**Background**
We supply surveying firms with aircraft that are ready to fly. They map fields, quarries and building sites from places with no runway, usually with one or two people. They need an unmanned fixed-wing camera aeroplane that is launched by hand and lands on its belly on grass. A damaged wing is the commonest end to a day's work, so each aeroplane comes with a complete spare wing. We expect to sell 4,000 a year. This is a middle-priced product: cost matters, but not more than the camera on board.

**Goals**
- Carry a payload of up to 0.5 kg. The standard camera weighs 0.22 kg and measures 58 × 98 × 27 mm, with a lens 42 mm across standing 19 mm out of it. Heavier cameras share that outline.
- Give the camera a clear view straight down, protected on landing.
- Fly for half an hour on one charge at about 14 m/s, from a 14.8 V battery, drawing 110 W on average.
- Weigh 2.5 kg in flight with the standard camera, without the spare wing.
- Fly under control from 12 m/s, so that one person can throw it.

**Constraints**
- Survive a full pull-up at 22 m/s with either wing and any permitted camera.
- Span no more than 2.1 m. Taken apart for a car, no piece longer than 1.3 m.
- The wing goes on and comes off by hand, without tools.
- Balance must be restored when the camera changes, without rebuilding the aeroplane.
- The motor must not start until someone arms it by hand, whatever the software does.
- The electronics must come out for service without cutting the airframe.

## Design

**What the air asks for**

I start with the heavy case: about 3.0 kg with the 0.5 kg camera, or 29 N. With a half-span of 914 mm and a chord that narrows from 235 to 205 before the tips, the wing has about 0.385 m². At 12 m/s it needs a lift coefficient of 29 / (0.61 × 144 × 0.385) = 0.86, which a 12% flat-bottomed section can give. A pull-up at 22 m/s with a coefficient of 1.2 lifts about 140 N, nearly five times the weight. Five g is therefore my load case.

For cruise I assume a lift-to-drag ratio of 8. Drag is then 3.6 N, the power in the air 51 W, and at half efficiency the motor draws about 100 W. With the electronics that comes to the 110 W of the brief. Half an hour takes 55 Wh. A 5 Ah pack holds 74 Wh; 3.3 Ah would hold 49 and fall short.

**Where the propeller can live**

A motor in the nose is the simplest layout, but a 10 inch propeller reaches 127 mm below its shaft and the nose is only about 75 mm above the grass. It would strike at every landing, and it would turn ahead of the camera. So I put one pusher motor in a nacelle behind a high wing, with a slim boom below it. The lower blade tip clears the boom by about 12 mm. An 11 inch propeller adds 12.7 mm of radius and would hit. The shaft tilts 6°, which brings the thrust line some 19 mm lower at the balance point and reduces the nose-down push.

A stabiliser on the boom would sit only about 73 mm above the ground, where tall grass would catch it at every landing. On top of the fin it is at 279 mm and safe. Its area of about 0.078 m² on a 0.73 m arm gives a tail volume of 0.70. A moulded wedge sets it 4.5° nose down, so that the elevator should be near neutral in cruise.

The motor makes 0.011 N m per amp at 870 rpm/V, so 0.35 N m at 32 A and 0.44 at the controller's 40 A. At 175 turns a second, with a thrust coefficient of about 0.115, the propeller gives 0.115 × 1.225 × 175² × 0.254⁴ = 18 N standing still. Two ball bearings carry the shaft. A collet grips its plain 5 mm end, and the propeller's drag tightens the nut.

**Foam, and what it weighs**

Hand-laid glass shells would be light and stiff, but 4,000 aeroplanes with several shells each is too much hand work. I mould the airframe in bead foam. I choose a dense grade, about 150 kg/m³, because it takes 4 mm walls and 3 mm trailing edges and resists dents. Solid wings would hold about 7 litres and weigh about 1 kg, so I core them from below to a 4 mm roof with ribs, and glue on a 2 mm die-cut skin. The stabiliser is built the same way.

The fuselage parts on its vertical centre plane. Every bay, slot and lead channel then opens towards the joint and draws from the mould, and the firewall, the fin's post and the boom's tubes are trapped when the halves are glued. Plywood is laser-cut, since flat pieces at this volume need no tool. Horns, clevises and the propeller are moulded nylon.

**A wing that comes apart**

A one-piece wing is too long for the car, so each half has a 10 × 8 carbon tube, and a loose 7.8 mm carbon rod joins them. At 5 g the wing carries 5 × 2.3 kg × 9.81 = 113 N of fuselage and payload. Half of that at 0.40 m on the longer spare wing is 23 N m. The rod's section modulus is 46.6 mm³, which gives about 490 MPa. A 6 mm rod would see about 1,080 MPa, too near the strength of pultruded carbon, some 1,200 MPa. The joiner also tries to split the tube's mouth, so the tube runs through the 3 mm plywood root rib and is glued there.

Bolts would hold the wing rigidly, but they need a tool and tear out when a tip catches the grass. Ten rubber bands over two 6 mm carbon dowels let it shift. I estimate the hold of six at 150 N, or 75 N at each dowel. The 113 N hangs at about the balance point, 156 mm ahead of the rear dowel, and the dowels are 241 mm apart, so the front one must hold 113 × 156 / 241 = 73 N. Six would give only 1.03 times that, where aircraft are built to 1.5, and a wing that comes off can bring the aeroplane down on someone. Ten give 75 × 10 / 6 = 125 N in front, or 1.7 times. With five on each side the dowels are 164 mm long, and the bands bend them to 62.5 × 37 / 21.2 = 109 MPa at the plywood doublers, which is little for carbon. PET guards 62 mm wide carry their pull from the thin trailing edge in over the saddle. A strip of cloth tape under the roots keeps the halves together.

The fitted wing has upturned tips, which help it to level itself. The spare is flat and 1,900 mm across, so it will handle differently in roll and needs its own moulds.

In the boom, two 6 × 4 carbon tubes run from a bulkhead in the pod to a plywood post in the fin, which also holds the seat of the stabiliser's screws. The tail can push with 296 Pa × 0.078 m² × 0.5 = 11.5 N, or 6.4 N m at the boom's root. Even bending separately, the tubes see 6.4 N m / 34 mm³ = 190 MPa. The tail's own weight at 5 g has still to be added.

**Moving the surfaces**

Each surface has a 0.3 N m micro servo with a short steel pushrod. The elevator is among the most heavily loaded: 296 Pa × 0.0206 m² × 0.04 m × 0.3 = 0.07 N m at 22 m/s. Its linkage gives up to 0.3 × 19/17 = 0.34 N m, at stall. The hinges have film on top and glass-cloth tape folded into the bevel, so that no load peels the film.

**Getting the balance right**

The balance point must lie about 80 mm behind the leading edge. The battery goes in the nose on a tray that is also the camera's lid, and a 119 g steel bar lies ahead of the camera. Going from 0.22 to 0.5 kg adds 280 g × 225 mm = 63,000 g mm of nose weight. Taking out the bar removes 37,000, and sliding the battery 40 mm aft removes 21,000. The rest moves the balance by under 2 mm. Without a camera, a dummy of its mass must fly in its place.

**Wires and access**

Power board and autopilot share a tray that slides out through a magnetic side hatch, once the wing is off, one screw is out and the leads are unplugged. The battery plug is behind the same hatch and is the main isolator. The speed controller sits behind an air scoop in the pylon. Tail leads run between the boom's halves, and wing leads follow the spar to a plug at the saddle. A latching button could be in when the battery is plugged in, and the propeller could then start beside a hand. So a momentary one sets and clears a latch, which opens a gate in the throttle line; neither depends on firmware. A reset chip keeps the latch off for 0.2 s after power-up, longer than the 20 ms filter on the button, so even a button held in does not arm the motor.

For assembly, the tail frame, firewall and radios go into the right half, the controller and antenna into the left, and the halves are glued. Then come the radio tray, tail, motor and wing, then the trim weight, camera and battery, and last the hatch and canopy.

**What the brief gets**

- Payload 0.5 kg: lift and balance suffice on paper; strength is open, as below.
- Downward view: met through a 35 mm hole for the lens as drawn, 32 mm wide in front. One 42 mm wide to its end would hit the foam; unless you can rule that out, hole and window must grow. The polycarbonate window is sunk 5 mm into the belly; its protection on landing is to be tested.
- Half an hour at 14 m/s, 14.8 V and 110 W: 74% of the pack by estimate; to be tested.
- Mass 2.5 kg: missed. I estimate 2.8 kg with the standard camera. The dense foam and the trim weight are the price, and a lighter foam is the first thing to try. The foam must become 0.3 kg lighter in all; which density does that, still moulds the 4 mm walls and 3 mm edges and carries 5 g has to be worked out and tested.
- Control from 12 m/s: to be tested, as are the tail's trim and one person's throw. With the propeller 0.23 m behind the grip, how the hand stays clear has to be worked out first.
- Pull-up at 22 m/s: not shown yet. On paper there is 1.7 times the needed hold at the front dowel, and the joiner holds. The boom's sum is unfinished, and the spare's outer 327 mm, foam without a spar, has to be worked out. The spar's mouth, the bands and the foam under their guards need a load test.
- Span: met, at 1.83 and 1.90 m of 2.1 m. Longest piece: met, at 1.18 m of 1.3 m.
- Wing by hand: met, though each rigging takes a fresh strip of tape. If both wings shared one joiner, a broken joiner would ground them both, so the spare comes with its own joiner and locating rod.
- Balance after a camera change: met on paper, but the battery tray has two screws, so this job needs a key.
- Arming by hand: still open. By design the latch is off at every power-up and only a new press sets it, but the gate stops only the throttle pulses. Unless the speed controller's own software is shown never to start the motor without them, the latch must cut its supply too. The latch's reset and the current limiters on the 5 V branches are still to be tested.
- Electronics out for service: met for both boards, with the wing off. The radios are stuck to the right wall on adhesive pads; peeling them off through the hatch is to be tested. So is drawing out the satellite receiver's lead, which is taped inside the glued boom, and so is unsticking the speed controller and the servos.
- Cost: not costed; that has to be done before release.

The model that follows still has the dense foam. I won't release it until the arming, the strength in a pull-up and the control from 12 m/s have been tested; can you live with 2.8 kg until the foam is sorted out?

design.py (build123d, millimetres) builds the pieces and their assembly, and ends with product, the parts list, where each made piece names the folder of its shop programs. Its other words: bodies: what moves as one, the first standing still; joins: how the copies of a body hold; joints: a tree, each at 0 in the pose drawn; loops: pins that close a linkage; order: each copy with the way it comes from, and how far; show: about six seconds of the product at work; beside: lies by the product; flexes: a piece that bends as the hinge; slings: cloth or cord fast to two bodies; yearly: how many are made in a year; spec: the ratings, loads, sizes and flows of such a product; drives: what moves each axis; tools: tool points with their payload; balances: it walks, flies, swims or balances; harnesses: wires and cables with their ends, holds and runs, cut to length. Part 1 of 3:

FILE: design.py
"""Hand-launched foam camera aeroplane: pod and boom, high wing, T-tail and one pusher motor, with its spare wing beside it."""

import math
from functools import cache

from build123d import *


# Frame: y aft from the nose, z up from the floor, +x to the aeroplane's left.
LEFT, RIGHT = 1, -1
SIDES = (LEFT, RIGHT)
DRAFT, SHUT_OFF = 2, 3
LEAN = math.tan(math.radians(DRAFT))
GLUE = 0.1  # bond line
PLY, THICK_PLY = 3, 4
M3_CLEAR, COUNTERSINK = 3.4, 6.7  # ISO 10642 M3

# Fuselage lines: y at the keel, y at the top, heights of keel, belly and top, half-breadth at the belly and at four levels above it
LEVELS = (0.25, 0.5, 0.72, 0.91)
POD_LINES = [
    (4, 4, 70, 75, 81, 2, 2, 2, 2, 1),
    (7, 7, 50, 75, 100, 10, 10, 9, 7, 4),
    (15, 15, 35, 73, 116, 20, 20, 18, 14, 9),
    (31, 31, 26, 72, 131, 29, 29, 26, 20, 12),
    (56, 56, 19, 70, 147, 38, 38, 34, 27, 16),
    (100, 100, 11, 68, 168, 49, 49, 44, 35, 21),
    (170, 170, 1, 64, 190, 58, 58, 52, 42, 25),
    (240, 240, 0, 60, 207, 61, 61, 55, 45, 28),
    (285, 285, 0, 58, 213, 61, 61, 54, 45, 37),
    (330, 330, 0, 56, 228, 61, 60, 49, 40, 43),
    (400, 400, 0, 52, 230, 57, 54, 43, 36, 45),
    (465, 475, 5, 48, 230, 46, 41, 33, 33, 46),
    (505, 524, 8, 46, 230, 39, 32, 24, 29, 50),
    (535, 544, 9, 44, 228, 35, 25, 16, 21, 28),
    (560, 557, 10, 43, 205, 32, 18, 9, 10, 13),
    (582, 562, 11, 42, 162, 30, 20, 7, 5, 4),
    (604, 568, 12, 41, 118, 29, 25, 15, 7, 4),
    (628, 582, 12, 41, 84, 28, 28, 24, 16, 8),
    (660, 625, 13, 40, 70, 27, 27, 25, 20, 13),
    (730, 730, 15, 40, 67, 24, 24, 22, 19, 12),
    (900, 900, 18, 41, 63, 20, 20, 18, 15, 10),
    (1060, 1060, 21, 43, 66, 17, 17, 16, 13, 9),
    (1135, 1135, 24, 46, 73, 14, 14, 13, 11, 8),
    (1166, 1166, 31, 52, 73, 10, 10, 9, 8, 6),
    (1175, 1175, 41, 56, 70, 6, 6, 5, 5, 4),
    (1180, 1180, 51, 57, 65, 3, 3, 3, 3, 2),
]
BAY_LINES = [
    (70, 70, 44, 72, 122, 24, 24, 23, 20, 14),
    (100, 100, 32, 70, 148, 32, 32, 29, 22, 12),
    (170, 170, 20, 66, 168, 40, 40, 36, 29, 16),
    (245, 245, 14, 60, 188, 46, 46, 43, 35, 18),
    (290, 290, 8, 58, 194, 57, 57, 52, 45, 36),
    (330, 330, 7, 56, 194, 57, 55, 50, 40, 39),
    (400, 400, 6, 52, 194, 53, 51, 44, 36, 34),
    (465, 470, 9, 48, 194, 42, 38, 33, 29, 32),
    (505, 515, 12, 46, 184, 35, 30, 24, 22, 25),
    (530, 532, 13, 44, 172, 31, 25, 20, 15, 20),
    (548, 546, 14, 43, 166, 29, 20, 15, 9, 14),
]
BOOM_LINES = [
    (554, 554, 14, 43, 84, 28, 23, 18, 12, 12),
    (600, 600, 15, 41, 72, 24, 22, 24, 16, 10),
    (655, 655, 17, 40, 61, 23, 24, 22, 20, 15),
    (730, 730, 19, 40, 61, 20, 19, 19, 17, 14),
    (900, 900, 22, 41, 60, 16, 17, 15, 12, 8),
    (1060, 1060, 25, 43, 62, 13, 13, 13, 10, 7),
    (1130, 1130, 28, 46, 68, 11, 11, 10, 8, 6),
    (1152, 1152, 32, 49, 68, 8, 8, 7, 6, 5),
]
FORMER_Y, FORMER_PITCH, FORMER, GRIP_Y = 551, 105, 6, 387
FIN_ROOM, FIN_WALL = ((64, 928, 13), (266, 1031, 10.7)), 3.5  # height, leading edge, half thickness outside

# Fin and control surfaces
EDGE = 3  # trailing edges
RAMP, STAB_RAMP = 0.2, 0.15  # rise of a section ahead of its trailing edge
FIN_END, FIN_TOP, FIN_FLANK = 1170, 279, 70
FIN_LINES = [  # height, leading edge, half thickness, flare of the flank
    (48, 850, 15, 5), (62, 895, 15, 3), (74, 928, 14, 0), (92, 942, 13, 0), (130, 962, 13, 0),
    (190, 992, 12, 0), (240, 1017, 11, 0), (256, 1026, 11, 0), (266, 1029, 12, 4), (FIN_TOP, 1022, 16, 6),
]
FIN_RELIEF = 7  # the cap slopes away under the elevator
RUDDER_CHORD, RUDDER_Z = 50, (82, 250)
RUDDER_HORN_Z = 136
HINGE_GAP, END_GAP, BEVEL = 1, 2, 32
TAPE_WIDTH, TAPE, BEVEL_TAPE = 19, 0.05, 0.1
AILERON_THROW, ELEVATOR_THROW, RUDDER_THROW = 20, 20, 25

# Wing and stabiliser stations: span, leading edge, trailing edge, rise, thickness, length of the ramp
CHORD = 235
WING_Y, SADDLE_Z = 283, 200
WING_PANEL = ((PLY, 0, CHORD, 0, 28, 70), (783, 30, CHORD, 0, 24, 62))
WING_TIP = ((795, 31, CHORD, 1, 24, 61), (820, 45, 229, 13, 22, 55), (870, 75, 216, 38, 17, 42), (905, 96, 207, 56, 13, 33), (912, 104, 203, 61, 10, 26), (914, 118, 194, 64, 5, 10))
SPARE_PANEL = ((PLY, 0, CHORD, 0, 28, 70), (650, 15, CHORD, 0, 25, 66), (835, 50, CHORD, 0, 21, 60), (934, 132, CHORD, 0, 16, 58))
SPARE_TIP = ((941, 138, CHORD, 0, 15, 54), (948, 146, 233, 1, 12, 40), (950, 160, 226, 3, 6, 14))
AILERON_CHORD, AILERON_SPAN, SPARE_AILERON_SPAN = 48, (535, 779), (292, 646)
AILERON_HORN_X, SPARE_HORN_X = 585, 440
FAIRING_R, FAIRING_HIGH, FAIRING_LENGTH = 28, 16, 69  # on the wing's root, ahead of the nacelle
STAB_Y, STAB_CHORD, STAB_THICK = 1035, 148, 12
STAB_PANEL = tuple((*station, STAB_RAMP) for station in ((0, 0, STAB_CHORD, 0, STAB_THICK, 52), (264, 26, STAB_CHORD, 0, 11.5, 52)))
STAB_TIP = tuple((*station, STAB_RAMP) for station in ((280, 28, STAB_CHORD, 0, 11, 50), (293, 35, STAB_CHORD, 1, 9, 38), (296, 58, 146, 2, 5.5, 15)))
TAIL_ANGLE, STAB_LIFT = 4.5, -0.5  # nose down on a moulded wedge, so that it cruises with the elevator neutral
TAIL_WEDGE = ((14, 12), (66, 13), (99, 7))  # y and half width
ELEVATOR_CHORD, ELEVATOR_HALF = 40, 258
ELEVATOR_HORN_X = 58

# Inside the wing and stabiliser
SPAR_D, SPAR_BORE, SPAR_LENGTH = 10, 8, PLY + 620  # it runs through the root rib
SPAR_SEAT = SPAR_D + 0.3  # the root rib's hole, with room for epoxy
JOINER_D, JOINER_LENGTH, PLUG_LENGTH, END_PLAY = 7.8, 500, 20, 0.25  # ground to h9, it slides in both spars up to their plugs
ROOF, SKIN, STAB_ROOF, STAB_SKIN, RIB, WEB, LEDGE, FLAT_FROM = 4, 2, 3.5, 1.5, 4, 6, 3, 0.08
WING_RIBS, SPARE_RIBS = (26, 58, 150, 242, 334, 426, 520, 608, 694, 778), (26, 58, 170, 280, 370, 460, 560, 658, 745, 830)
STAB_RIBS = {LEFT: (66, 130, 195, 260), RIGHT: (88, 145, 202, 260)}
SKIN_REAR, SKIN_AT_HINGE, STAB_SKIN_REAR, SKIN_PLAY, SKIN_CORNER = 208, 182, 97, 0.5, 1
SPAR_Y, SPAR_Z = 74, SKIN + SPAR_D / 2
LEAD_Y, LEAD_WIDTH, LEAD_DEPTH = 87, 7, 13
PEG_ROD_D, PEG_ROD_LENGTH, PEG_ROD_Y, PEG_ROD_Z = 5, 120, 160, 8
PEG_ROD_STOP = 14  # a block behind the second rib keeps the loose rod out of the cells
STRIP_HIGH, STRIP_THICK, STRIP_LENGTH = 6, 1, 360
TOP_STRIP_X, TOP_STRIP_Y, TOP_STRIP_Z, TOP_STRIP_SLOPE = 480, 116, 21.4, 0.15
LOW_STRIP_X, LOW_STRIP_Y = 580, 156
STAB_SPAR_D, STAB_SPAR_LENGTH, STAB_SPAR_Y = 3, 480, 102
STAB_LEAD_Y, STAB_LEAD_DEPTH = 23, 4
PLUG_BAY, PLUG_BAY_DEPTH = (-82, -17, 20, 44), 6  # the elevator's plug lies open under the stabiliser, beside the fin
GUARD_X, GUARD_WIDTH, GUARD_LENGTH, GUARD_THICK = 55, 62, 40, 2  # it carries the bands' pull from the thin trailing edge in over the saddle
BAND_X, BAND_WIDTH, BAND_THICK = (47, 54, 61, 68, 75), 6, 1.5
JOINT_TAPE_WIDTH, JOINT_TAPE_Y = 44, (100, 208)  # under the roots, it keeps the halves together
WING_INSIDE, SPARE_INSIDE = (WING_PANEL, WING_RIBS, AILERON_SPAN, AILERON_HORN_X), (SPARE_PANEL, SPARE_RIBS, SPARE_AILERON_SPAN, SPARE_HORN_X)
SPARE_PLACES = {LEFT: ((74, 372), 3.5), RIGHT: ((-70, 344), -7)}
SPARE_PITCH, SPARE_ROLL, SPARE_SINK = 6.7, 0.14, 1.88
SPARE_ROD_X, SPARE_JOINER_Y, SPARE_PEG_ROD_Y = 120, 345, 330  # the spare's own joiner and locating rod lie ahead of it on the floor

# Pod
CANOPY_Z, CANOPY_END, CANOPY_CORNER, CANOPY_GAP = 131, 244, 55, 1
PLATFORM_Y, PLATFORM_Z, PLATFORM_HALF, PLATFORM_RISE = (142, 190), 177, 24, 32
CANOPY_VENT_Y, CANOPY_VENT_D = 79, 10
PLATFORM_SLOT, PLATFORM_DIMPLE = (-7, 7, 151, 156), (180, 8)
CANOPY_GRIP_X, CANOPY_GRIP_Y, CANOPY_GRIP_Z = 37, (140, 168), 148
KEY_Y, KEY_THICK, KEY_DEPTH = (150, 172), 6, 9  # two keys reach down into the mouth
TONGUE_Y, TONGUE_WIDTH, TONGUE_DEPTH = (48, 62), 14, 12
MAGNET_D, MAGNET_THICK = 6, 3
CANOPY_MAGNET_X, CANOPY_MAGNET_Y = 42, 178
HATCH_Y, HATCH_Z, HATCH_X, HATCH_REACH, HATCH_LEDGE = (256, 406), (54, 124), 43, 22, (11, 4)  # the radio tray slides out through it
FINGER_AT, FINGER_D, FINGER_LIP, FINGER_GAP = (HATCH_Y[1] + 7, 73), 22, 7, 5.5  # notch behind the hatch, and the undercut of its edge
HATCH_MAGNETS = [(HATCH_Y[0] + 6, 86), (HATCH_Y[1] - 6, 95)]
INLET, INLET_D, INLET_FLOOR, INLET_BORE = (55, 50), 20, 28, 9
SCOOP_X, SCOOP_Y, SCOOP_Z, SCOOP_THROAT = 47, (330, 407), (166, 180), 30  # it blows on the speed controller
OUTLET_X, OUTLET_Y, OUTLET_Z = 40, (486, 514), (142, 158)
WELL_HALF, WELL_Y = 24, (304, 496)
DOWELS, DOWEL_D, DOWEL_LENGTH = ((278, 192), (519, 190)), 6, 164
DOUBLER_LINE = [(270, 176), (330, 176), (400, 156), (480, 156), (505, 183), (526, 183), (526, 197), (514, 197), (506, 195), (292, 195), (283, 199), (270, 199)]
TRAY_Z = 62  # underside of both trays
TRAY_TOP = TRAY_Z + PLY
BATTERY_TRAY = ((29, 13), (38, 14), (46, 23), (80, 23), (92, 29.5), (126, 33), (205, 33))  # y and half width; it lifts out, and is the camera's lid
RADIO_TRAY = ((269, 39), (393, 39))
RAIL_AHEAD, RAIL_LIP, RAIL_UNDER, RAIL_OVER = 14, 6, 18, 11  # round the radio tray's front edge; it takes the push and pull of the battery's plug
LUG, LUG_HOLE = (22, 16), 5.5
LUGS = (((27.5, 197), 0), ((-27.5, 197), 180), ((0, GRIP_Y), 180))  # the trays' screws, and the way each lug points
MOUTH = ((72, 16), (84, 25), (120, 32), (148, 35), (215, 35))  # under the canopy; battery tray and camera pass it
PEGS, PEG_D, PEG_HIGH = ((20, 80), (72, 30), (GRIP_Y, 13), (558, 108), (1040, 270), (1163, 52)), 9, 5
BOOM_TUBE_D, BOOM_TUBE_BORE, BOOM_TUBE_LENGTH = 6, 4, 720
BOOM_TUBE_Y, BOOM_TUBES, BOOM_ROOT = 381, (32, 41), (510, 520)  # front end, heights, and the bulkhead at the boom's root
CHANNEL_Z, CHANNEL_HALF, FIN_CHANNEL_Y = (47, 56), 4, 1065
BOOM_WINDOW = (768, 790, 44.5, 53.5)
TAIL_SCREWS, BUSH_FLANGE = (1082, 1110), 13
BUSH_D, BUSH_LIP = 7, 1.5
TAIL_SEAT_Z, TAIL_SEAT_WIDTH, TAIL_SEAT_LENGTH = 271, 12, 44
POST_Y, POST_HALF, POST_EYE, POST_FOOT = sum(TAIL_SCREWS) / 2, 5, 10, (7, 26, 47)  # it ties the tail seat to the boom tubes
FIN_SPAR, FIN_SPAR_Z = (2 * POST_HALF, STRIP_THICK, 220), 46  # glued up the post's back
BUSH_Z = FIN_TOP + STAB_THICK + 2.5
BUSH_LENGTH = BUSH_Z - TAIL_SEAT_Z - THICK_PLY  # it stands on the plywood seat, so that the screw clamps no foam
CLOTH_WIDTH, CLOTH, BOOM_TAPE_Y = 48, 0.4, 612

# Drive, along the shaft from the firewall's rear face
MOTOR_AT, THRUST_ANGLE = (0, 548, 203), 6
NACELLE_LINE = [(0, -29), (19, -29), (32, -20), (34, 0), (29, 18)]
NACELLE_BORE = 50
FIREWALL_D, FIREWALL_PITCH, LEAD_NOTCH = 54, 30, 15
MOUNT_THICK, MOUNT_ARM, MOTOR_HOLES = 3, 10, (19, 25)  # M3 at 19 and 25, the usual 35 mm outrunner base
TNUT_BARREL, TNUT_HIGH, TNUT_FLANGE, TNUT_LIP = 4, 2.8, 9, 0.8
MOTOR_D, MOTOR_LENGTH, SHAFT_D = 35, 48, 5
BASE_THICK, STATOR_D, STATOR_Z, STATOR_LENGTH, STATOR_TUBE = 8, 28, 12, 26, 13
TEETH, POLES, BELL_WALL, LEAD_BOSS_R = 12, 14, 1.2, 21
BEARING_D, BEARING_WIDTH, BEARINGS_Z = 11, 5, (0, 35)  # 685
COLLET_Z, COLLET_LENGTH, COLLET_GRIP, COLLET_SLIT = MOUNT_THICK + MOTOR_LENGTH + 1, 34, 12, 0.8
COLLET_MOUTH, COLLET_NECK, COLLET_CONE, COLLET_SHOULDER, STUD_D = 10.5, 8, 9, 14, 6
DRIVER_D, DRIVER_Z, DRIVER_NOSE = 17, (2, 15), (13, 6)
DRIVER_BORE = COLLET_NECK + 0.2
DRIVER_THROAT = COLLET_CONE * (COLLET_MOUTH - DRIVER_BORE) / (COLLET_MOUTH - COLLET_NECK)
HUB_D, HUB_BORE, HUB_LENGTH, WASHER_THICK = 14.5, 6.1, 9, 1.6
SPINNER_D, SPINNER_LENGTH, SPINNER_SKIRT, SPINNER_TIP, SPINNER_OGIVE = 16, 24, 7, 4, 30
SPINNER_THREAD, TOMMY_D, TOMMY_Z = 10, 2.5, 18
PROP_PITCH = 152  # 10 x 6 inch
BLADE = ((5, 10, 4.4), (16, 13, 4), (32, 20, 3.2), (58, 26, 2.6), (88, 22, 2), (114, 14, 1.4), (127, 6, 1))  # radius, width, thickness

# Servos and linkages
SERVO_LENGTH, SERVO_WIDTH, SERVO_HIGH, SERVO_LUG, SERVO_NECK = 28.8, 13.8, 28, 5.5, 5
SPLINE_D, ARM_RADIUS, ARM_THICK = 4.8, 17, 1.6
WIRE_D, LINK, JOG, ROD_TAIL, ROD_THREAD, ROD_PITCH = 1.6, 55, 2.8, 6, 9, 0.35
CLEVIS_LENGTH, CLEVIS_WIDTH, CLEVIS_THICK, CLEVIS_NOSE, CLEVIS_THROAT, PIN_D, PIN_SEAT = 19, 6, 4, 2.5, 8, 1.5, 1.48
HORN_HIGH, HORN_THICK, HORN_SEAT, HORN_PITCH, HORN_SCREW_HOLE, PIN_HOLE = 10, 2.5, 17, 10, 2.5, 1.6
PLATE_WIDTH, PLATE_LENGTH, PLATE_THICK, HORN_GRIP, BOSS_D, PILOT_D = 17, 12, 2, 6, 4.4, 1.7

# Equipment
PAD_LENGTH, PAD_WIDTH, PAD = 42, 20, 3
BATTERY, BATTERY_Y = (46, 148, 37), 113  # it can slide 40 aft under its straps, to balance a heavier camera
BATTERY_PADS, BATTERY_STRAPS = (84, 174), (108, 153)
TRIM_BAR, TRIM_LENGTH, TRIM_Y = 20, 38, 49  # it makes up for a light camera, and comes out for one over 0.4 kg
STRAP_WIDTH, STRAP = 16, 1.2
CAMERA, CAMERA_Y, LENS_Y, LENS_D, LENS_HIGH = (58, 98, 27), 137, 146, 42, 19
CAMERA_Z = TRAY_Z - PAD - CAMERA[2] + 0.8  # the tray's pads press it into its foam cradle
CAMERA_PADS, CAMERA_SOCKET = (128, 173), (-14, 14)
PANE, PANE_THICK, PANE_Z, PANE_HOLE, PANE_RAMP = 44, 1, 11, 35, 50  # sunk in the belly, with a ramp behind it that scoops no grit
BOARD = 1.6
POWER_BOARD, POWER_HOLES, POWER_Y, SPACER_HIGH = (68, 44), (60, 36), 298, 5
PILOT_BOARD, PILOT_Y, DAMPER, DAMPER_THICK = (56, 78), 352, 44, 6
PILOT_HEADERS, PILOT_HEADER_Y = {"rudder": -24, "elevator": -17.5, "right aileron": -11, "left aileron": -4.5, "receiver": 2, "throttle": 8.5}, 33.5  # along the hatch
PILOT_PORTS = {"gps": (-23.5, 9), "modem": (-23.5, -13), "arming": (23.5, -6), "camera": (-23.5, -28)}
RADIO_X, RADIO_LAND = 47, (255, 309, 72, 134)  # a flat on the right wall
RECEIVER, RECEIVER_AT = (26, 46, 14), (282, 118)
MODEM, MODEM_AT, COAX_Y = (26, 46, 10), (282, 90), -15
ESC, ESC_Y, ESC_Z = (10, 58, 26), 440, 175
TIE_WIDTH = 3.6
GPS, GPS_Y, GPS_Z = (30, 54, 18), 690, 65
GPS_HOLE_Y = 730
ANTENNA_AT, ANTENNA_FOOT, WHIP_D, WHIP_HIGH, WHIP_BEND, WHIP_TURN = (31, 264, 160), 7, 4.5, 110, 9, 30
ANTENNA_STEM = 36
BUTTON_AT, BUTTON_D, BUTTON_X, BUTTON_LENGTH = (292, 143), 8, 48, 20

CENTRE, UNDER = Plane.YZ.offset(-1), Plane.XY.offset(-1)
WING = Pos(0, WING_Y, SADDLE_Z)
STAB = Pos(0, STAB_Y, FIN_TOP + STAB_LIFT) * Rot(TAIL_ANGLE, 0, 0)
SPARES = {side: Pos(*at, -SPARE_SINK) * Rot(0, 0, yaw) * Rot(SPARE_PITCH, side * SPARE_ROLL, 0) for side, (at, yaw) in SPARE_PLACES.items()}
MOTOR = Pos(MOTOR_AT) * Rot(THRUST_ANGLE - 90, 0, 0)
TONGUE_TIP = Pos(0, sum(TONGUE_Y) / 2, CANOPY_Z - TONGUE_DEPTH + 1)
UP = (Align.CENTER, Align.CENTER, Align.MIN)
DOWN = (Align.CENTER, Align.CENTER, Align.MAX)
ALONG_X, ALONG_Y, OVER = Rot(0, 90, 0), Rot(-90, 0, 0), Rot(180, 0, 0)
FIREWALL_HOLES = [(u * FIREWALL_PITCH / 2, v * FIREWALL_PITCH / 2) for u in (1, -1) for v in (1, -1)]
BASE_HOLES = [(way * pitch / math.sqrt(8), way * lean * pitch / math.sqrt(8)) for pitch, lean in zip(MOTOR_HOLES, (1, -1)) for way in (1, -1)]


# ---------------------------------------------------------------- shared shapes


def rect(u0, u1, v0, v1, more=0):
    return [(u0 - more, v0 - more), (u1 + more, v0 - more), (u1 + more, v1 + more), (u0 - more, v1 + more)]


def pocket(plane, outline, depth, radius=0, draft=DRAFT):
    """An outline raised from a plane, narrowing by its draft."""
    with BuildPart() as tool:
        with BuildSketch() as sketch:
            Polygon(*outline, align=None)
            if radius:
                fillet(sketch.vertices(), radius)
        extrude(amount=depth, taper=draft)
    return plane.location * tool.part


def stud(plane, at, d, depth, draft=DRAFT):
    with BuildPart() as tool:
        with Locations(plane.location * Pos(*at)):
            Cone(d / 2, d / 2 - depth * math.tan(math.radians(draft)), depth, align=UP)
    return tool.part


def tube(d, bore, length):
    with BuildPart() as piece:
        with BuildSketch():
            Circle(d / 2)
            if bore:
                Circle(bore / 2, mode=Mode.SUBTRACT)
        extrude(amount=length)
    return piece.part


def groove(x0, x1, y, z, d):
    """A round-topped groove along X that opens downward, for a rod centred at y, z."""
    r = d / 2 + GLUE
    foot = r + (z + 1) * LEAN
    with BuildPart() as tool:
        with BuildSketch(Plane.YZ.offset(x0)):
            with BuildLine():
                ThreePointArc((y + r, z), (y, z + r), (y - r, z))
                Polyline((y - r, z), (y - foot, -1), (y + foot, -1), (y + r, z))
            make_face()
        extrude(amount=x1 - x0)
    return tool.part


def fair(rows, steps=3):
    """Stations on the cubic spline that a table of lines steers, from its first row to its last."""
    past = lambda a, b: [2 * u - v for u, v in zip(a, b)]
    rows = [past(rows[0], rows[1]), *rows, past(rows[-1], rows[-2])]
    spots = [(k, i / steps) for k in range(len(rows) - 3) for i in range(steps)] + [(len(rows) - 4, 1)]
    blend = lambda t, a, b, c, d: (a * (1 - t) ** 3 + b * (3 * t**3 - 6 * t * t + 4) + c * (-3 * t**3 + 3 * t * t + 3 * t + 1) + d * t**3) / 6
    return [[blend(t, *column) for column in zip(*rows[k : k + 4])] for k, t in spots]


def batten(points):
    """The cubic spline that a row of points steers."""
    spans = len(points) - 3
    return Edge.make_bspline(points, [0, 0, 0, *range(spans + 1), spans, spans, spans], 3)


def lines(*points):
    return [Edge.make_line(a, b) for a, b in zip(points, points[1:])]


def handed(shape, side):
    with BuildPart() as piece:
        add(shape)
        if side == RIGHT:
            mirror(about=Plane.YZ, mode=Mode.REPLACE)
    return piece.part


class Linkage:
    """Places of one servo, pushrod and horn. face: on the horn's side of the hinge, X along it, Y aft, Z into the foam."""

    def __init__(self, face, chord, depth, hand=LEFT, tilt=0, slope=RAMP):
        slant = math.asin((depth - ARM_RADIUS + HORN_HIGH) / LINK)
        turn = 0 if hand == LEFT else 180
        self.face = face
        self.hinge = face * Pos(0, 0, EDGE + slope * chord)
        self.shaft = face * Pos(-hand * JOG, -LINK * math.cos(slant), depth)
        self.servo = self.shaft * Rot(tilt, turn, 0)
        self.arm = self.shaft * Rot(0, 0, turn)
        self.clevis = face * Pos(0, 0, -HORN_HIGH) * Rot(-math.degrees(slant), 0, 0)
        self.rod = self.clevis * Pos(-hand * JOG, -LINK, 0) * Rot(0, turn, 0)
        self.plate = face * Pos(0, HORN_SEAT, HORN_GRIP)
        self.screws = [face * Pos(side * HORN_PITCH / 2, HORN_SEAT, -PLATE_THICK) * OVER for side in SIDES]


HINGE_Y, ELEVATOR_Y = CHORD - AILERON_CHORD, STAB_CHORD - ELEVATOR_CHORD
RAMP_ANGLE = math.degrees(math.atan(RAMP))
SERVO_FRONT, SERVO_FOOT = SERVO_WIDTH / 2 - SERVO_LENGTH, -SERVO_NECK - SERVO_HIGH
SERVO_LEAD = (SERVO_FOOT + 4, SERVO_FRONT, 0)
RUDDER = Pos(-EDGE / 2, FIN_END, 0) * Rot(0, 0, -RAMP_ANGLE / 2) * ALONG_X * Pos(0, -RUDDER_CHORD, 0)
LINKAGES = {
    "left aileron": Linkage(WING * Pos(AILERON_HORN_X, HINGE_Y, 0), AILERON_CHORD, SERVO_WIDTH / 2),
    "right aileron": Linkage(WING * Pos(-AILERON_HORN_X, HINGE_Y, 0), AILERON_CHORD, SERVO_WIDTH / 2, RIGHT),
    "elevator": Linkage(STAB * Pos(ELEVATOR_HORN_X, ELEVATOR_Y, 0), ELEVATOR_CHORD, 0.5, slope=STAB_RAMP),
    "rudder": Linkage(RUDDER * Pos(-RUDDER_HORN_Z, 0, 0), RUDDER_CHORD, 11.9, RIGHT, -RAMP_ANGLE / 2),
    "left spare aileron": Linkage(SPARES[LEFT] * Pos(SPARE_HORN_X, HINGE_Y, 0), AILERON_CHORD, SERVO_WIDTH / 2),
    "right spare aileron": Linkage(SPARES[RIGHT] * Pos(-SPARE_HORN_X, HINGE_Y, 0), AILERON_CHORD, SERVO_WIDTH / 2, RIGHT),
}


def servo_outline(x, y):
    """The pocket round a servo that lies flat with its arm at x, y."""
    lug, top, foot = x - SERVO_NECK - 8, x - SERVO_NECK - 4, x + SERVO_FOOT - 0.7
    front, rear = y + SERVO_FRONT - 0.7, y + SERVO_WIDTH / 2 + 0.7
    return [(foot, front), (lug, front), (lug, front - SERVO_LUG), (top, front - SERVO_LUG), (top, front), (x + 4, front), (x + 4, rear + SERVO_LUG), (lug, rear + SERVO_LUG), (lug, rear), (foot, rear)]


# ---------------------------------------------------------------- fuselage


def hull(table, past):
    """The left half of a body of lines, which runs a little past the centre plane."""
    frames = []
    for y0, y1, keel, belly, top, half, *upper in fair(table):
        low, crown = belly - keel, upper[-1] / 2
        offsets = [(-past, keel), (half / 2, keel + half / 2 * LEAN), (0.92 * half, keel + 0.3 * low), (half, belly - 0.1 * low)]
        offsets += [(breadth, belly + level * (top - belly)) for breadth, level in zip(upper, LEVELS)]
        offsets += [(crown, top - crown * LEAN), (-past, top)]
        points = [(x, y0 + (y1 - y0) * (z - keel) / (top - keel), z) for x, z in offsets]
        frames.append(Wire([batten(points), *lines(points[-1], points[0])]))
    return Solid.make_loft(frames)


@cache
def pod():
    with BuildPart() as half:
        add(hull(POD_LINES, 1))
        split(bisect_by=Plane.YZ)
    return half.part


def fin():
    ribs, knee, past = [], FIN_END - FIN_FLANK, -0.5
    for z, nose, half, flare in fair(FIN_LINES):
        run = knee - nose
        points = [(past, nose, z), (0.6 * half, nose + 0.5, z), (1.05 * half, nose + 0.25 * run, z), (half, nose + 0.7 * run, z), ((EDGE + RAMP * FIN_FLANK) / 2 + flare, knee, z)]
        ribs.append(Wire([batten(points), *lines(points[-1], (EDGE / 2, FIN_END, z), (past, FIN_END, z), points[0])]))
    return Solid.make_loft(ribs)


def nacelle():
    with BuildPart() as body:
        with BuildSketch(Plane.XZ):
            with BuildLine():
                add(batten([(-r, z) for r, z in NACELLE_LINE]))
                r, z = NACELLE_LINE[-1]
                Polyline((-r, z), (0, z), NACELLE_LINE[0])
            make_face()
        revolve(axis=Axis.Z)
    return MOTOR * body.part


def canopy_room(gap=0):
    """All that lies above and ahead of the canopy's seam."""
    with BuildPart() as room:
        with BuildSketch(Plane.YZ) as side:
            Polygon((-60, CANOPY_Z), (CANOPY_END - gap - 3, CANOPY_Z), (CANOPY_END - gap + 3, 280), (-60, 280), align=None)
            fillet(side.vertices().group_by(Axis.Y)[0].sort_by(Axis.X)[-1], CANOPY_CORNER)
        extrude(amount=120, both=True)
    return room.part


@cache
def fuselage_skin():
    """Pod, pylon, boom, nacelle and fin of the left half, with the seats of wing, canopy, rudder and satellite receiver."""
    hinge_y = LINKAGES["rudder"].hinge.position.Y - HINGE_GAP / 2
    relief = STAB_Y + ELEVATOR_Y - 4
    with BuildPart() as skin:
        add(hull(POD_LINES, 1))
        with BuildSketch(Plane.YZ) as saddle:
            Polygon(*rect(WING_Y - 0.5, 700, SADDLE_Z, 260), align=None)
            fillet(saddle.vertices().group_by(Axis.Y)[0].sort_by(Axis.X)[0], 9)
        extrude(amount=80, both=True, mode=Mode.SUBTRACT)
        add(nacelle())
        add(fin())
        add(canopy_room(), mode=Mode.SUBTRACT)
        with BuildSketch(Plane.YZ):
            Polygon(*rect(hinge_y, 1200, RUDDER_Z[0] - END_GAP, RUDDER_Z[1] + END_GAP), align=None)
            Polygon((relief, FIN_TOP + 1), (relief + 40, FIN_TOP + 1 - 40 * math.tan(math.radians(FIN_RELIEF))), (relief + 40, FIN_TOP + 1), align=None)
            Polygon(*rect(GPS_Y - GPS[1] / 2 - 0.5, GPS_Y + GPS[1] / 2 + 0.5, GPS_Z, 90), align=None)
        extrude(amount=40, both=True, mode=Mode.SUBTRACT)
        split(bisect_by=Plane.YZ)
    return skin.part


def tray_outline(stations, more=0):
    (y0, b0), *middle, (y1, b1) = stations
    edge = [(b0 + more, y0 - more), *((b + more, y) for y, b in middle), (b1 + more, y1 + more)]
    return edge + [(-x, y) for x, y in reversed(edge)]


def land(y0, y1, z0, z1, face=-3, reach=62):
    """Foam left standing in a hollow, from the wall in to x = face."""
    return pocket(inward(reach), rect(z0, z1, y0, y1), reach - face)


def room(body, lands):
    with BuildPart() as hollow:
        add(body)
        for solid in lands:
            add(solid, mode=Mode.SUBTRACT)
    return hollow.part


def pod_room(side):
    """With the saddle's beam, the camera's cradle, the radio tray's rail, a bulkhead under the launching hand, and the lands of what the walls carry"""
    rail = RADIO_TRAY[0][0]
    lands = [
        land(262, 540, 180, 210, WELL_HALF - 1),
        land(60, BATTERY_TRAY[-1][0] + 4, -5, TRAY_Z + 0.8),
        land(rail - RAIL_AHEAD, rail + RAIL_LIP, TRAY_Z - RAIL_UNDER, TRAY_TOP + RAIL_OVER),
        land(GRIP_Y - 4, GRIP_Y + 4, -5, TRAY_Z - 4),
        land(GRIP_Y - 11, GRIP_Y + 12, TRAY_Z - 11, TRAY_Z + 0.8),
        land(GRIP_Y - 10, GRIP_Y + 10, -5, 23),
        land(*BOOM_ROOT, -5, CHANNEL_Z[0] + 2),
    ]
    if side == LEFT:
        (_, mast_y, mast_z), (button_y, button_z), (finger_y, finger_z) = ANTENNA_AT, BUTTON_AT, FINGER_AT
        lands.append(land(HATCH_Y[0] - 5, HATCH_Y[1] + 5, HATCH_Z[0] - 6, HATCH_Z[1] + 5, HATCH_X - 5))
        lands.append(land(HATCH_Y[1], finger_y + 16, finger_z - 16, finger_z + 16, HATCH_X - 6))
        lands.append(land(button_y - 12, button_y + 12, button_z - 16, button_z + 12, BUTTON_X - 9))
        lands.append(land(mast_y - 9, mast_y + 9, mast_z - 2, 205, WELL_HALF + 0.5))
        lands.append(land(SCOOP_Y[0] + 14, SCOOP_Y[1] + 6, SCOOP_Z[0] - 5, SCOOP_Z[1] + 6, WELL_HALF + 0.3))
    else:
        lands.append(land(*RADIO_LAND, RADIO_X - 1))
    return room(hull(BAY_LINES, 2), lands)


def boom_room():
    """Formers carry the tubes and leads"""
    formers = [FORMER_Y + k * FORMER_PITCH for k in range(1, 5)]
    return room(hull(BOOM_LINES, 2), [*(land(y - FORMER / 2, y + FORMER / 2, 0, 90, reach=28) for y in formers), land(POST_Y - 6, POST_Y + 8, 0, 90, reach=28)])


def fin_room():
    """Ahead of the post, round the block that holds the rudder's servo"""
    ribs, knee, servo = [], FIN_END - FIN_FLANK, LINKAGES["rudder"].shaft.position
    for z, nose, half in FIN_ROOM:
        run, flank = knee - nose, (EDGE + RAMP * FIN_FLANK) / 2 - FIN_WALL
        points = [(-2, nose + 5, z), (0.6 * half - 2.6, nose + 5.5, z), (1.05 * half - FIN_WALL, nose + 0.25 * run, z), (half - FIN_WALL, nose + 0.7 * run, z), (flank, knee, z)]
        ribs.append(Wire([batten(points), *lines(points[-1], (flank - 1, knee + 10, z), (-2, knee + 10, z), points[0])]))
    with BuildPart() as hollow:
        add(Solid.make_loft(ribs, ruled=True))
        add(pocket(CENTRE, rect(900, POST_Y - 5, FIN_ROOM[0][0] + 5, FIN_ROOM[1][0] - 5), 14), mode=Mode.INTERSECT)
        add(land(servo.Y - 31, POST_Y, servo.Z - 44, servo.Z + 8, reach=14), mode=Mode.SUBTRACT)
    return hollow.part


def post_steps():
    """Half width, bottom and top of the fin post's foot, stem and eye."""
    return [POST_FOOT, (POST_HALF, POST_FOOT[2] - 1, TAIL_SEAT_Z - 2), (POST_EYE, TAIL_SEAT_Z - THICK_PLY, FIN_TOP)]


@cache
def fuselage_hollows(side):
    """Bays, slots and channels, all open to the centre plane"""
    low, high = CHANNEL_Z
    servo = LINKAGES["rudder"].shaft.position
    (lug_x, lug_y), lug_z = LUGS[0][0], TRAY_Z - THICK_PLY
    camera_front, camera_rear, pane = CAMERA_Y - CAMERA[1] / 2, CAMERA_Y + CAMERA[1] / 2, PANE / 2 + 1.2
    post = (POST_Y - PLY / 2, POST_Y + PLY / 2 + STRIP_THICK)
    battery_front = BATTERY_Y - BATTERY[1] / 2
    riser = FIN_CHANNEL_Y
    channel = [(540, low), (1010, low), (1026, 92), (servo.Y - 20, 96), (servo.Y - 20, 112), (1028, 114), (1031, 160), (riser + 3, 210), (riser + 3, FIN_TOP + 3), (riser - 3, FIN_TOP + 3), (riser - 3, 218), (1020, 164), (1014, 94), (1000, high), (540, high)]
    hollows = [
        pod_room(side),
        boom_room(),
        fin_room(),
        pocket(CENTRE, rect(battery_front - 1.5, 130, TRAY_Z + 1, TRAY_TOP + PAD + BATTERY[2] + 3), BATTERY[0] / 2 + 1.7, 3),
        pocket(Plane.XY.offset(96), tray_outline(MOUTH), 44, draft=0),
        pocket(CENTRE, rect(TRIM_Y - TRIM_BAR / 2, TRIM_Y + TRIM_BAR / 2, TRAY_Z - TRIM_BAR, TRAY_Z, 0.7), TRIM_LENGTH / 2 + 1.2),
        pocket(CENTRE, rect(INLET[0] - 3, INLET[0] + 16, INLET[1] - 3.5, INLET[1] + 5.5), INLET_FLOOR - 3),  # air from the inlet
        pocket(CENTRE, rect(INLET[0] + 13, camera_front + 4, INLET[1] - 4.5, TRAY_TOP + 6), INLET_FLOOR + 1.5, 2),
        pocket(CENTRE, rect(camera_front, camera_rear, CAMERA_Z, TRAY_TOP + CAMERA[2] + 6, 0.9), CAMERA[0] / 2 + 1.3, 2),
        pocket(CENTRE, rect(camera_rear - 4, lug_y + 20, CAMERA_Z + 8, TRAY_TOP + 2), LENS_D / 2 + 1.8, 2),  # for the camera's plug and a finger
        Pos(0, LENS_Y, CAMERA_Z - 9) * tube(LENS_D + 2, 0, 12),
        Pos(0, LENS_Y, PANE_Z - 2) * tube(PANE_HOLE, 0, LENS_HIGH),
        pocket(CENTRE, [(LENS_Y - pane, -2), (LENS_Y + pane + PANE_RAMP, -2), (LENS_Y + pane, PANE_Z), (LENS_Y - pane, PANE_Z)], pane + 0.3, draft=0),
        pocket(CENTRE, rect(lug_y - LUG[1] / 2, lug_y + LUG[1] / 2, lug_z, TRAY_Z + 0.2, GLUE), lug_x - LUG_HOLE + LUG[0] + 1 + GLUE, draft=0),
        pocket(CENTRE, rect(GRIP_Y - LUG[1] / 2, GRIP_Y + LUG[1] / 2, lug_z, TRAY_Z + 0.2, GLUE), (LUG_HOLE if side == LEFT else LUG[0] - LUG_HOLE) + 1 + GLUE, draft=0),
        *(pocket(CENTRE, rect(y, y, lug_z + 3, lug_z + 3, TNUT_FLANGE / 2 + 1.5), x + TNUT_FLANGE / 2 + 1.5) for x, y in ((lug_x, lug_y), (0, GRIP_Y))),
        pocket(CENTRE, rect(ESC_Y - 1, ESC_Y + 1, ESC_Z - ESC[2] / 2, ESC_Z + ESC[2] / 2, 3), WELL_HALF + 3),
        pocket(CENTRE, rect(*WELL_Y, 170, SADDLE_Z + 6), WELL_HALF + 1, 3, SHUT_OFF),
        doubler_recess(),
        *(pocket(Plane.XY.offset(TRAY_Z - GLUE), tray_outline(tray, GLUE), PLY + 2 * GLUE, draft=0) for tray in (BATTERY_TRAY, RADIO_TRAY)),
        *(Pos(-1, y, z) * ALONG_X * tube(DOWEL_D + 2 * GLUE, 0, 52) for y, z in DOWELS),
        *(Pos(0, BOOM_TUBE_Y - 1, z) * ALONG_Y * tube(BOOM_TUBE_D + 2 * GLUE, 0, BOOM_TUBE_LENGTH + 6) for z in BOOM_TUBES),
        *(pocket(CENTRE, rect(*post, z0, z1, 0.4), half + 1 + GLUE) for half, z0, z1 in post_steps()),
        pocket(CENTRE, channel, CHANNEL_HALF + 1),
        pocket(CENTRE, rect(GPS_HOLE_Y - 6, GPS_HOLE_Y + 6, high - 2, 72), CHANNEL_HALF + 0.5, 1),
        pocket(CENTRE, [(y, z) for z, y in reversed(servo_outline(servo.Z, servo.Y))], 16 if side == LEFT else SERVO_WIDTH / 2 + 1 + GLUE),  # the servo comes out to the left
        pocket(CENTRE, rect(POST_Y - TAIL_SEAT_LENGTH / 2, POST_Y + TAIL_SEAT_LENGTH / 2, TAIL_SEAT_Z, TAIL_SEAT_Z + THICK_PLY, 0.3), TAIL_SEAT_WIDTH / 2 + 1 + GLUE),
        *(Pos(0, y, TAIL_SEAT_Z + 2) * tube(BUSH_D + 0.2, 0, 9) for y in TAIL_SCREWS),
        *(Pos(0, y, TAIL_SEAT_Z - 2) * tube(TNUT_FLANGE + 1, 0, 2.5) for y in TAIL_SCREWS),
        MOTOR * Pos(0, 0, -THICK_PLY - GLUE) * tube(FIREWALL_D + 2 * GLUE, 0, THICK_PLY + 2 * GLUE),
        MOTOR * tube(NACELLE_BORE, 0, 24),
        MOTOR * pocket(Plane.XY.offset(-9), rect(0, 0, 0, 0, (FIREWALL_PITCH + TNUT_FLANGE + 1) / 2), 6, 5, draft=0),
        pocket(CENTRE, [(485, 164), (525, 170), (556, 179.5), (556, 192), (530, 184), (485, 184)], LEAD_NOTCH / 2 + 1.5, 1),
        pocket(CENTRE, rect(*TONGUE_Y, CANOPY_Z - TONGUE_DEPTH + 1, CANOPY_Z + 2, 0.4), TONGUE_WIDTH / 2 + 1.2),
        TONGUE_TIP * Pos(0, 0, -MAGNET_THICK) * tube(MAGNET_D + 2 * GLUE, 0, 2 * MAGNET_THICK),
        pocket(CENTRE, rect(CANOPY_MAGNET_Y - MAGNET_D / 2, CANOPY_MAGNET_Y + MAGNET_D / 2, CANOPY_Z - MAGNET_THICK, CANOPY_Z + 2, GLUE), CANOPY_MAGNET_X + MAGNET_D / 2 + 1 + GLUE, draft=0),
    ]
    if side == LEFT:
        hollows += [stud(CENTRE, at, PEG_D + 0.2, PEG_HIGH + 1.5, 8) for at in PEGS]
    else:
        hollows += [pocket(CENTRE, rect(servo.Y - 12, servo.Y + 12, servo.Z - 2.5, servo.Z + 2.5), 17, 1.5), pocket(CENTRE, rect(*BOOM_WINDOW), 27, 2)]
        hollows.append(pocket(CENTRE, rect(*RADIO_LAND, 2), RADIO_X + 1, 3))
    return hollows


def doubler_recess():
    with BuildPart() as tool:
        with BuildSketch():
            Polygon(*DOUBLER_LINE, align=None)
            offset(amount=GLUE + (WELL_HALF + 1) * LEAN, kind=Kind.INTERSECTION)
        extrude(amount=WELL_HALF + 1, taper=DRAFT)
    return CENTRE.location * tool.part


def inward(x):
    """The plane at x from which a recess sinks toward the centre; its axes are z and y."""
    return Plane((x, 0, 0), x_dir=(0, 0, 1), z_dir=(-1, 0, 0))


def air_scoop():
    """A ramp sunk into the pylon, which leads through the doubler's window."""
    run, fall = length(SCOOP_Y) - SCOOP_THROAT, SCOOP_X - WELL_HALF
    with BuildPart() as scoop:
        add(pocket(inward(SCOOP_X), rect(*SCOOP_Z, *SCOOP_Y), fall + 2, 2))
        split(bisect_by=Plane((SCOOP_X, SCOOP_Y[0] + 3, 0), z_dir=(run, fall, 0)))
    return scoop.part


def fuselage_recesses(side):
    """What is sunk into the outside: the cooling inlet on the right; hatch, arming button, air scoop and outlet on the left"""
    if side == RIGHT:
        return [stud(inward(INLET_FLOOR + 16), INLET[::-1], INLET_D + 6, 16, 18), stud(inward(INLET_FLOOR + 1), INLET[::-1], INLET_BORE, 10)]
    along, up = HATCH_LEDGE
    return [
        pocket(inward(HATCH_X + HATCH_REACH), rect(*HATCH_Z, *HATCH_Y, HATCH_REACH * LEAN), HATCH_REACH, 6),
        pocket(inward(HATCH_X + 1), rect(HATCH_Z[0] + up, HATCH_Z[1] - up, HATCH_Y[0] + along, HATCH_Y[1] - along), 8, 3),
        stud(inward(HATCH_X + HATCH_REACH - 2), FINGER_AT[::-1], FINGER_D, HATCH_REACH - 0.5),
        air_scoop(),
        pocket(inward(OUTLET_X), rect(*OUTLET_Z, *OUTLET_Y), 22, 4),
        *(stud(inward(HATCH_X + 1), (z, y), MAGNET_D + 0.4, MAGNET_THICK + 1) for y, z in HATCH_MAGNETS),
        Pos(0, *BUTTON_AT) * pocket(inward(BUTTON_X + 8), rect(0, 0, 0, 0, BUTTON_D), 8, 4),
        stud(inward(BUTTON_X + 1), BUTTON_AT[::-1], BUTTON_D + 1, 13),
    ]


def fuselage_pegs(side):
    """The right half's locating pegs"""
    return [stud(inward(1), (z, y), PEG_D, PEG_HIGH + 1, 8) for y, z in PEGS] if side == RIGHT else []


def antenna_hole(length=60):
    return Pos(ANTENNA_AT) * Pos(0, 0, -22) * tube(ANTENNA_FOOT + 2 * GLUE, 0, length + 22)


def fuselage(side):
    with BuildPart() as half:
        add(fuselage_skin())
        for hollow in fuselage_hollows(side) + fuselage_recesses(side):
            add(hollow, mode=Mode.SUBTRACT)
        if side == LEFT:
            add(antenna_hole(), mode=Mode.SUBTRACT)
        else:
            add(fuselage_pegs(side))
    return handed(half.part, side)


def make_left_fuselage():
    return fuselage(LEFT)


def make_right_fuselage():
    return fuselage(RIGHT)


def canopy_skin():
    """The pod's crown, with a level platform for a forward camera."""
    front, rear = PLATFORM_Y
    with BuildPart() as skin:
        add(pod())
        add(canopy_room(CANOPY_GAP), mode=Mode.INTERSECT)
        mirror(about=Plane.YZ)
        with BuildSketch(Plane.XY.offset(PLATFORM_Z - PLATFORM_RISE)):
            with Locations((0, (front + rear) / 2 - 14)):
                RectangleRounded(2 * PLATFORM_HALF + 16, rear - front + 50, 18)
        with BuildSketch(Plane.XY.offset(PLATFORM_Z + 1)):
            with Locations((0, (front + rear) / 2)):
                RectangleRounded(2 * PLATFORM_HALF, rear - front, 8)
        loft()
        with BuildSketch(Plane.YZ):
            Polygon((60, PLATFORM_Z), (rear - 4, PLATFORM_Z), (rear + 46, PLATFORM_Z + 36), (60, PLATFORM_Z + 36), align=None)
        extrude(amount=60, both=True, mode=Mode.SUBTRACT)
    return skin.part


def canopy_hollows():
    """The hollow underside; and the air hole in the tip."""
    with BuildPart() as dome:
        for z, front, rear, half in ((CANOPY_Z - 2, 72, 215, 28), (CANOPY_Z + 15, 98, 210, 25), (PLATFORM_Z - 14, 150, 200, 13)):
            with BuildSketch(Plane.XY.offset(z)):
                with Locations((0, (front + rear) / 2)):
                    Ellipse(half, (rear - front) / 2)
        loft()
    return [dome.part, stud(Plane.XY.offset(CANOPY_Z - 1), (0, CANOPY_VENT_Y), CANOPY_VENT_D + 1.6, 34)]


def canopy_pegs():
    """The tongue in front, and a key against each side of the mouth"""
    seat, flank = Plane.YX.offset(-CANOPY_Z - 1), MOUTH[-1][1] - GLUE
    key = pocket(seat, rect(*KEY_Y, flank - KEY_THICK, flank), KEY_DEPTH, 2)
    return [pocket(seat, rect(*TONGUE_Y, -TONGUE_WIDTH / 2, TONGUE_WIDTH / 2), TONGUE_DEPTH, 2), *(handed(key, side) for side in SIDES)]


def canopy_magnet_seats():
    places = [*(Pos(side * CANOPY_MAGNET_X, CANOPY_MAGNET_Y, CANOPY_Z) for side in SIDES), TONGUE_TIP]
    return [place * stud(UNDER, (0, 0), MAGNET_D + 0.4, MAGNET_THICK + 1) for place in places]


def canopy_recesses():
    """A slot and a dimple in the platform, and a finger grip in each flank."""
    top, (x0, x1, y0, y1), (dimple_y, dimple_d) = Plane.YX.offset(-PLATFORM_Z - 1), PLATFORM_SLOT, PLATFORM_DIMPLE
    grip = pocket(top, rect(*CANOPY_GRIP_Y, CANOPY_GRIP_X, CANOPY_GRIP_X + 14), PLATFORM_Z + 1 - CANOPY_GRIP_Z, 5)
    return [pocket(top, rect(y0, y1, x0, x1), 4, 2), stud(top, (dimple_y, 0), dimple_d, 3, 30), *(handed(grip, side) for side in SIDES)]


def make_canopy():
    with BuildPart() as canopy:
        add(canopy_skin())
        add(canopy_pegs())
        for hollow in canopy_hollows() + canopy_magnet_seats() + canopy_recesses():
            add(hollow, mode=Mode.SUBTRACT)
    return canopy.part


def hatch_skin():
    with BuildPart() as skin:
        add(pod())
        add(pocket(Plane.YZ.offset(HATCH_X), rect(*HATCH_Y, *HATCH_Z, -0.2), HATCH_REACH, 5.8), mode=Mode.INTERSECT)
    return skin.part


def hatch_hollows():
    """The magnets' seats, and room for a fingertip under the rear edge."""
    seat, z = Plane.YZ.offset(HATCH_X - 1), FINGER_AT[1]
    undercut = pocket(seat, rect(HATCH_Y[1] - FINGER_LIP, HATCH_Y[1] + 4, z - 9, z + 9), FINGER_GAP + 1, 3)
    return [undercut, *(stud(seat, at, MAGNET_D + 0.4, MAGNET_THICK + 1) for at in HATCH_MAGNETS)]


def make_side_hatch():
    with BuildPart() as hatch:
        add(hatch_skin())
        add(hatch_hollows(), mode=Mode.SUBTRACT)
    return hatch.part


def cloth_tape(patch, half_width, centre, radius):
    """A layer of cloth tape on the pod inside a patch of its side view; the pod is curved there about centre."""
    with BuildPart() as layer:
        add(pod())
        add(pocket(CENTRE, patch, half_width + 1, draft=0), mode=Mode.INTERSECT)
        scale(by=1 + CLOTH / radius, about=centre)
        add(hull(POD_LINES, 1), mode=Mode.SUBTRACT)
        mirror(about=Plane.YZ)
    return layer.part

def make_nose_tape():
    return cloth_tape([(-5, 0), (44, 0), (44, 30), (30, 50), (30, 100), (48, 118), (48, CANOPY_Z - 4), (-5, CANOPY_Z - 4)], CLOTH_WIDTH / 2, (0, 60, 78), 50)


def make_deck_tape():
    return cloth_tape(rect(CANOPY_END + 2, WING_Y - 2, 180, 230), CLOTH_WIDTH / 2 - 2, (0, 265, 160), 50)


def make_boom_tape():
    return cloth_tape(rect(BOOM_TAPE_Y, BOOM_TAPE_Y + CLOTH_WIDTH, 0, 100), 50, (0, BOOM_TAPE_Y + CLOTH_WIDTH / 2, 42), 28)


# ---------------------------------------------------------------- wing, stabiliser and control surfaces


def nose_height(thick):
    return 0.3 * thick


def aerofoil(x, nose, tail, rise, thick, ramp, slope=RAMP):
    """A flat-bottomed section like Clark Y, which ends in a straight ramp."""
    chord, lip, knee = tail - nose, nose_height(thick), tail - ramp
    run = knee - nose
    at = lambda y, z: (x, y, rise + z)
    upper = [at(nose, lip), at(nose + 0.3, 0.58 * thick), at(nose + 0.17 * run, 0.97 * thick), at(nose + 0.5 * run, 1.07 * thick), at(knee - 0.15 * run, EDGE + slope * (ramp + 0.15 * run)), at(knee, EDGE + slope * ramp)]
    lower = [at(nose + FLAT_FROM * chord, 0), at(nose + 0.04 * chord, 0), at(nose + 0.2, 0.35 * lip), at(nose, lip)]
    return Wire([batten(upper), *lines(upper[-1], at(tail, EDGE), at(tail, 0), lower[0]), batten(lower)])


@cache
def plane_skin(panel, tip):
    """A straight-tapered panel with its faired tip."""
    with BuildPart() as skin:
        add(Solid.make_loft([aerofoil(*station) for station in panel], ruled=True))
        add(Solid.make_loft([aerofoil(*station) for station in fair([panel[-1], *tip])]))
    return skin.part


@cache
def wing_body(panel, tip):
    """With the fairing on its root."""
    end = CHORD - 0.5
    with BuildPart() as fairing:
        with BuildSketch(Plane.XZ.offset(-end)):
            with Locations((0, FAIRING_HIGH - FAIRING_R)):
                Circle(FAIRING_R)
            Polygon(*rect(PLY, FAIRING_R, EDGE - 1, FAIRING_R), align=None, mode=Mode.INTERSECT)
        extrude(amount=FAIRING_LENGTH)
        split(bisect_by=Plane((0, end - GLUE, EDGE), z_dir=(0, -1, -LEAN)))
    with BuildPart() as body:
        add([plane_skin(panel, tip), fairing.part])
    return body.part


def skin_front(panel, x):
    """Where the underside becomes flat."""
    inner, outer = next((a, b) for a, b in zip(panel, panel[1:]) if x <= b[0])
    nose, tail = (a + (b - a) * (x - inner[0]) / (outer[0] - inner[0]) for a, b in zip(inner[1:3], outer[1:3]))
    return nose + FLAT_FROM * (tail - nose) + 1


def bay_rears(ribs, aileron):
    return [SKIN_AT_HINGE if x1 > aileron[0] and x0 < aileron[1] else SKIN_REAR for x0, x1 in zip(ribs, ribs[1:])]


def skin_outline(panel, ribs, rears, more=0):
    half = RIB / 2 + more
    root, tip = ribs[0] - half, ribs[-1] + half
    front = [(x, skin_front(panel, x) - more) for x in (root, *(station[0] for station in panel if root < station[0] < tip), tip)]
    rear = [(root, rears[0] + more)]
    for x, inner, outer in zip(ribs[1:], rears, rears[1:]):
        if inner != outer:
            rear += [(x + math.copysign(half, inner - outer), y + more) for y in (inner, outer)]
    return [*front, (tip, rears[-1] + more), *reversed(rear)]


def cells(panel, ribs, rears, roof, web_to=0):
    """The pockets between the ribs, under a roof of even thickness; a web stands over the spar."""
    with BuildPart() as rooms:
        for inner, outer, rear in zip(ribs, ribs[1:], rears):
            x0, x1 = inner + RIB / 2, outer - RIB / 2
            webbed = x1 < web_to
            back = SPAR_Y - WEB / 2 if webbed else rear - LEDGE
            add(pocket(UNDER, [(x0, skin_front(panel, x0) + LEDGE), (x1, skin_front(panel, x1) + LEDGE), (x1, back), (x0, back)], 30, 4))
            if webbed:
                add(pocket(UNDER, rect(x0, x1, SPAR_Y + WEB / 2, rear - LEDGE), 30, 4))
        add(Pos(0, 0, -roof) * Solid.make_loft([aerofoil(*station) for station in panel], ruled=True), mode=Mode.INTERSECT)
    return rooms.part


def servo_window(horn_x, more=0):
    """The skin leaves the servo and the bend of its lead open."""
    return rect(horn_x - 50, horn_x + 5, LEAD_Y - 6, HINGE_Y - LINK + 17, more)


@cache
def wing_hollows(panel, ribs, aileron, horn_x):
    """The aileron's cut-out; under the wing the cells, the skin's rebate, the grooves of spar, rod and lead, and the servo's pocket"""
    arm_x, rears, above = horn_x - JOG, bay_rears(ribs, aileron), Plane.YX.offset(-30)
    lead_x, half = arm_x + SERVO_LEAD[0], LEAD_WIDTH / 2
    way = [(0, LEAD_Y - half), (lead_x + half, LEAD_Y - half), (lead_x + half, HINGE_Y - LINK), (lead_x - half, HINGE_Y - LINK), (lead_x - half, LEAD_Y + half + 6), (lead_x - half - 6, LEAD_Y + half), (0, LEAD_Y + half)]
    stop = rect(PEG_ROD_Y - PEG_ROD_STOP / 2, PEG_ROD_Y + PEG_ROD_STOP / 2, ribs[1], ribs[1] + PEG_ROD_STOP)
    lands = [pocket(above, outline, 33) for outline in ([(y, x) for x, y in reversed(servo_window(horn_x, 6))], stop)]
    if panel == WING_PANEL:
        lands.append(pocket(above, rect(TOP_STRIP_Y, TOP_STRIP_Y, TOP_STRIP_X - STRIP_LENGTH / 2, TOP_STRIP_X + STRIP_LENGTH / 2, 4.2), 15))
    return [
        pocket(UNDER, rect(aileron[0] - END_GAP, aileron[1] + END_GAP, HINGE_Y - HINGE_GAP, CHORD + 5), 18, draft=SHUT_OFF),
        pocket(UNDER, way, LEAD_DEPTH + 1),
        pocket(UNDER, servo_outline(arm_x, HINGE_Y - LINK), SERVO_WIDTH + 1 + GLUE),
        Pos(0, 0, -2) * foam_sheet(SKIN + 2, skin_outline(panel, ribs, rears, SKIN_PLAY), servo_window(horn_x, -SKIN_PLAY)),
        room(cells(panel, ribs, rears, ROOF, SPAR_LENGTH), lands),
        groove(0, SPAR_LENGTH + 1, SPAR_Y, SPAR_Z, SPAR_D),
        groove(0, PEG_ROD_LENGTH / 2 + END_PLAY, PEG_ROD_Y, PEG_ROD_Z, PEG_ROD_D),
    ]


def top_strip(side=LEFT):
    return Pos(side * TOP_STRIP_X, TOP_STRIP_Y, TOP_STRIP_Z) * Rot(0, side * TOP_STRIP_SLOPE, 0)


def low_strip(side=LEFT):
    return Pos(side * LOW_STRIP_X, LOW_STRIP_Y, SKIN + STRIP_HIGH / 2)


def strip_slit():
    """The slit for a stiffener, open downward."""
    return pocket(Plane.XY.offset(-STRIP_HIGH / 2 - 1), rect(-STRIP_LENGTH / 2, STRIP_LENGTH / 2, -STRIP_THICK / 2, STRIP_THICK / 2, 0.3), STRIP_HIGH + 1)


def wing(side):
    with BuildPart() as half:
        add(wing_body(WING_PANEL, WING_TIP))
        for hollow in wing_hollows(*WING_INSIDE):
            add(hollow, mode=Mode.SUBTRACT)
        add([low_strip() * strip_slit(), top_strip() * OVER * strip_slit()], mode=Mode.SUBTRACT)
    return handed(half.part, side)


def spare_wing(side):
    with BuildPart() as half:
        add(wing_body(SPARE_PANEL, SPARE_TIP))
        for hollow in wing_hollows(*SPARE_INSIDE):
            add(hollow, mode=Mode.SUBTRACT)
    return handed(half.part, side)


def make_left_wing():
    return wing(LEFT)


def make_right_wing():
    return wing(RIGHT)


def make_left_spare_wing():
    return spare_wing(LEFT)


def make_right_spare_wing():
    return spare_wing(RIGHT)


def wing_skin_lines(panel, ribs, aileron, horn_x):
    return skin_outline(panel, ribs, bay_rears(ribs, aileron)), servo_window(horn_x)


def tail_skin_line(side, more=0):
    return skin_outline(STAB_PANEL, STAB_RIBS[side], [STAB_SKIN_REAR], more)


def foam_sheet(thick, outline, *windows):
    with BuildPart() as sheet:
        with BuildSketch() as plan:
            Polygon(*outline, align=None)
            for window in windows:
                Polygon(*window, align=None, mode=Mode.SUBTRACT)
            fillet(plan.vertices(), SKIN_CORNER)
        extrude(amount=thick)
    return sheet.part


def make_wing_skin():
    return foam_sheet(SKIN, *wing_skin_lines(*WING_INSIDE))


def make_spare_skin():
    return foam_sheet(SKIN, *wing_skin_lines(*SPARE_INSIDE))


def make_left_tail_skin():
    return foam_sheet(STAB_SKIN, tail_skin_line(LEFT))


def make_right_tail_skin():
    return foam_sheet(STAB_SKIN, tail_skin_line(RIGHT))


def stabiliser_skin():
    """With the wedge on which it stands on the level top of the fin."""
    with BuildPart() as wedge:
        add(pocket(Plane.YX.offset(-1), [(y, x) for x, y in reversed(tray_outline(TAIL_WEDGE))], 10, 3))
        split(bisect_by=Plane(STAB.inverse() * Pos(0, POST_Y, FIN_TOP)))
    with BuildPart() as skin:
        add(plane_skin(STAB_PANEL, STAB_TIP))
        mirror(about=Plane.YZ)
        add(wedge.part)
    return skin.part
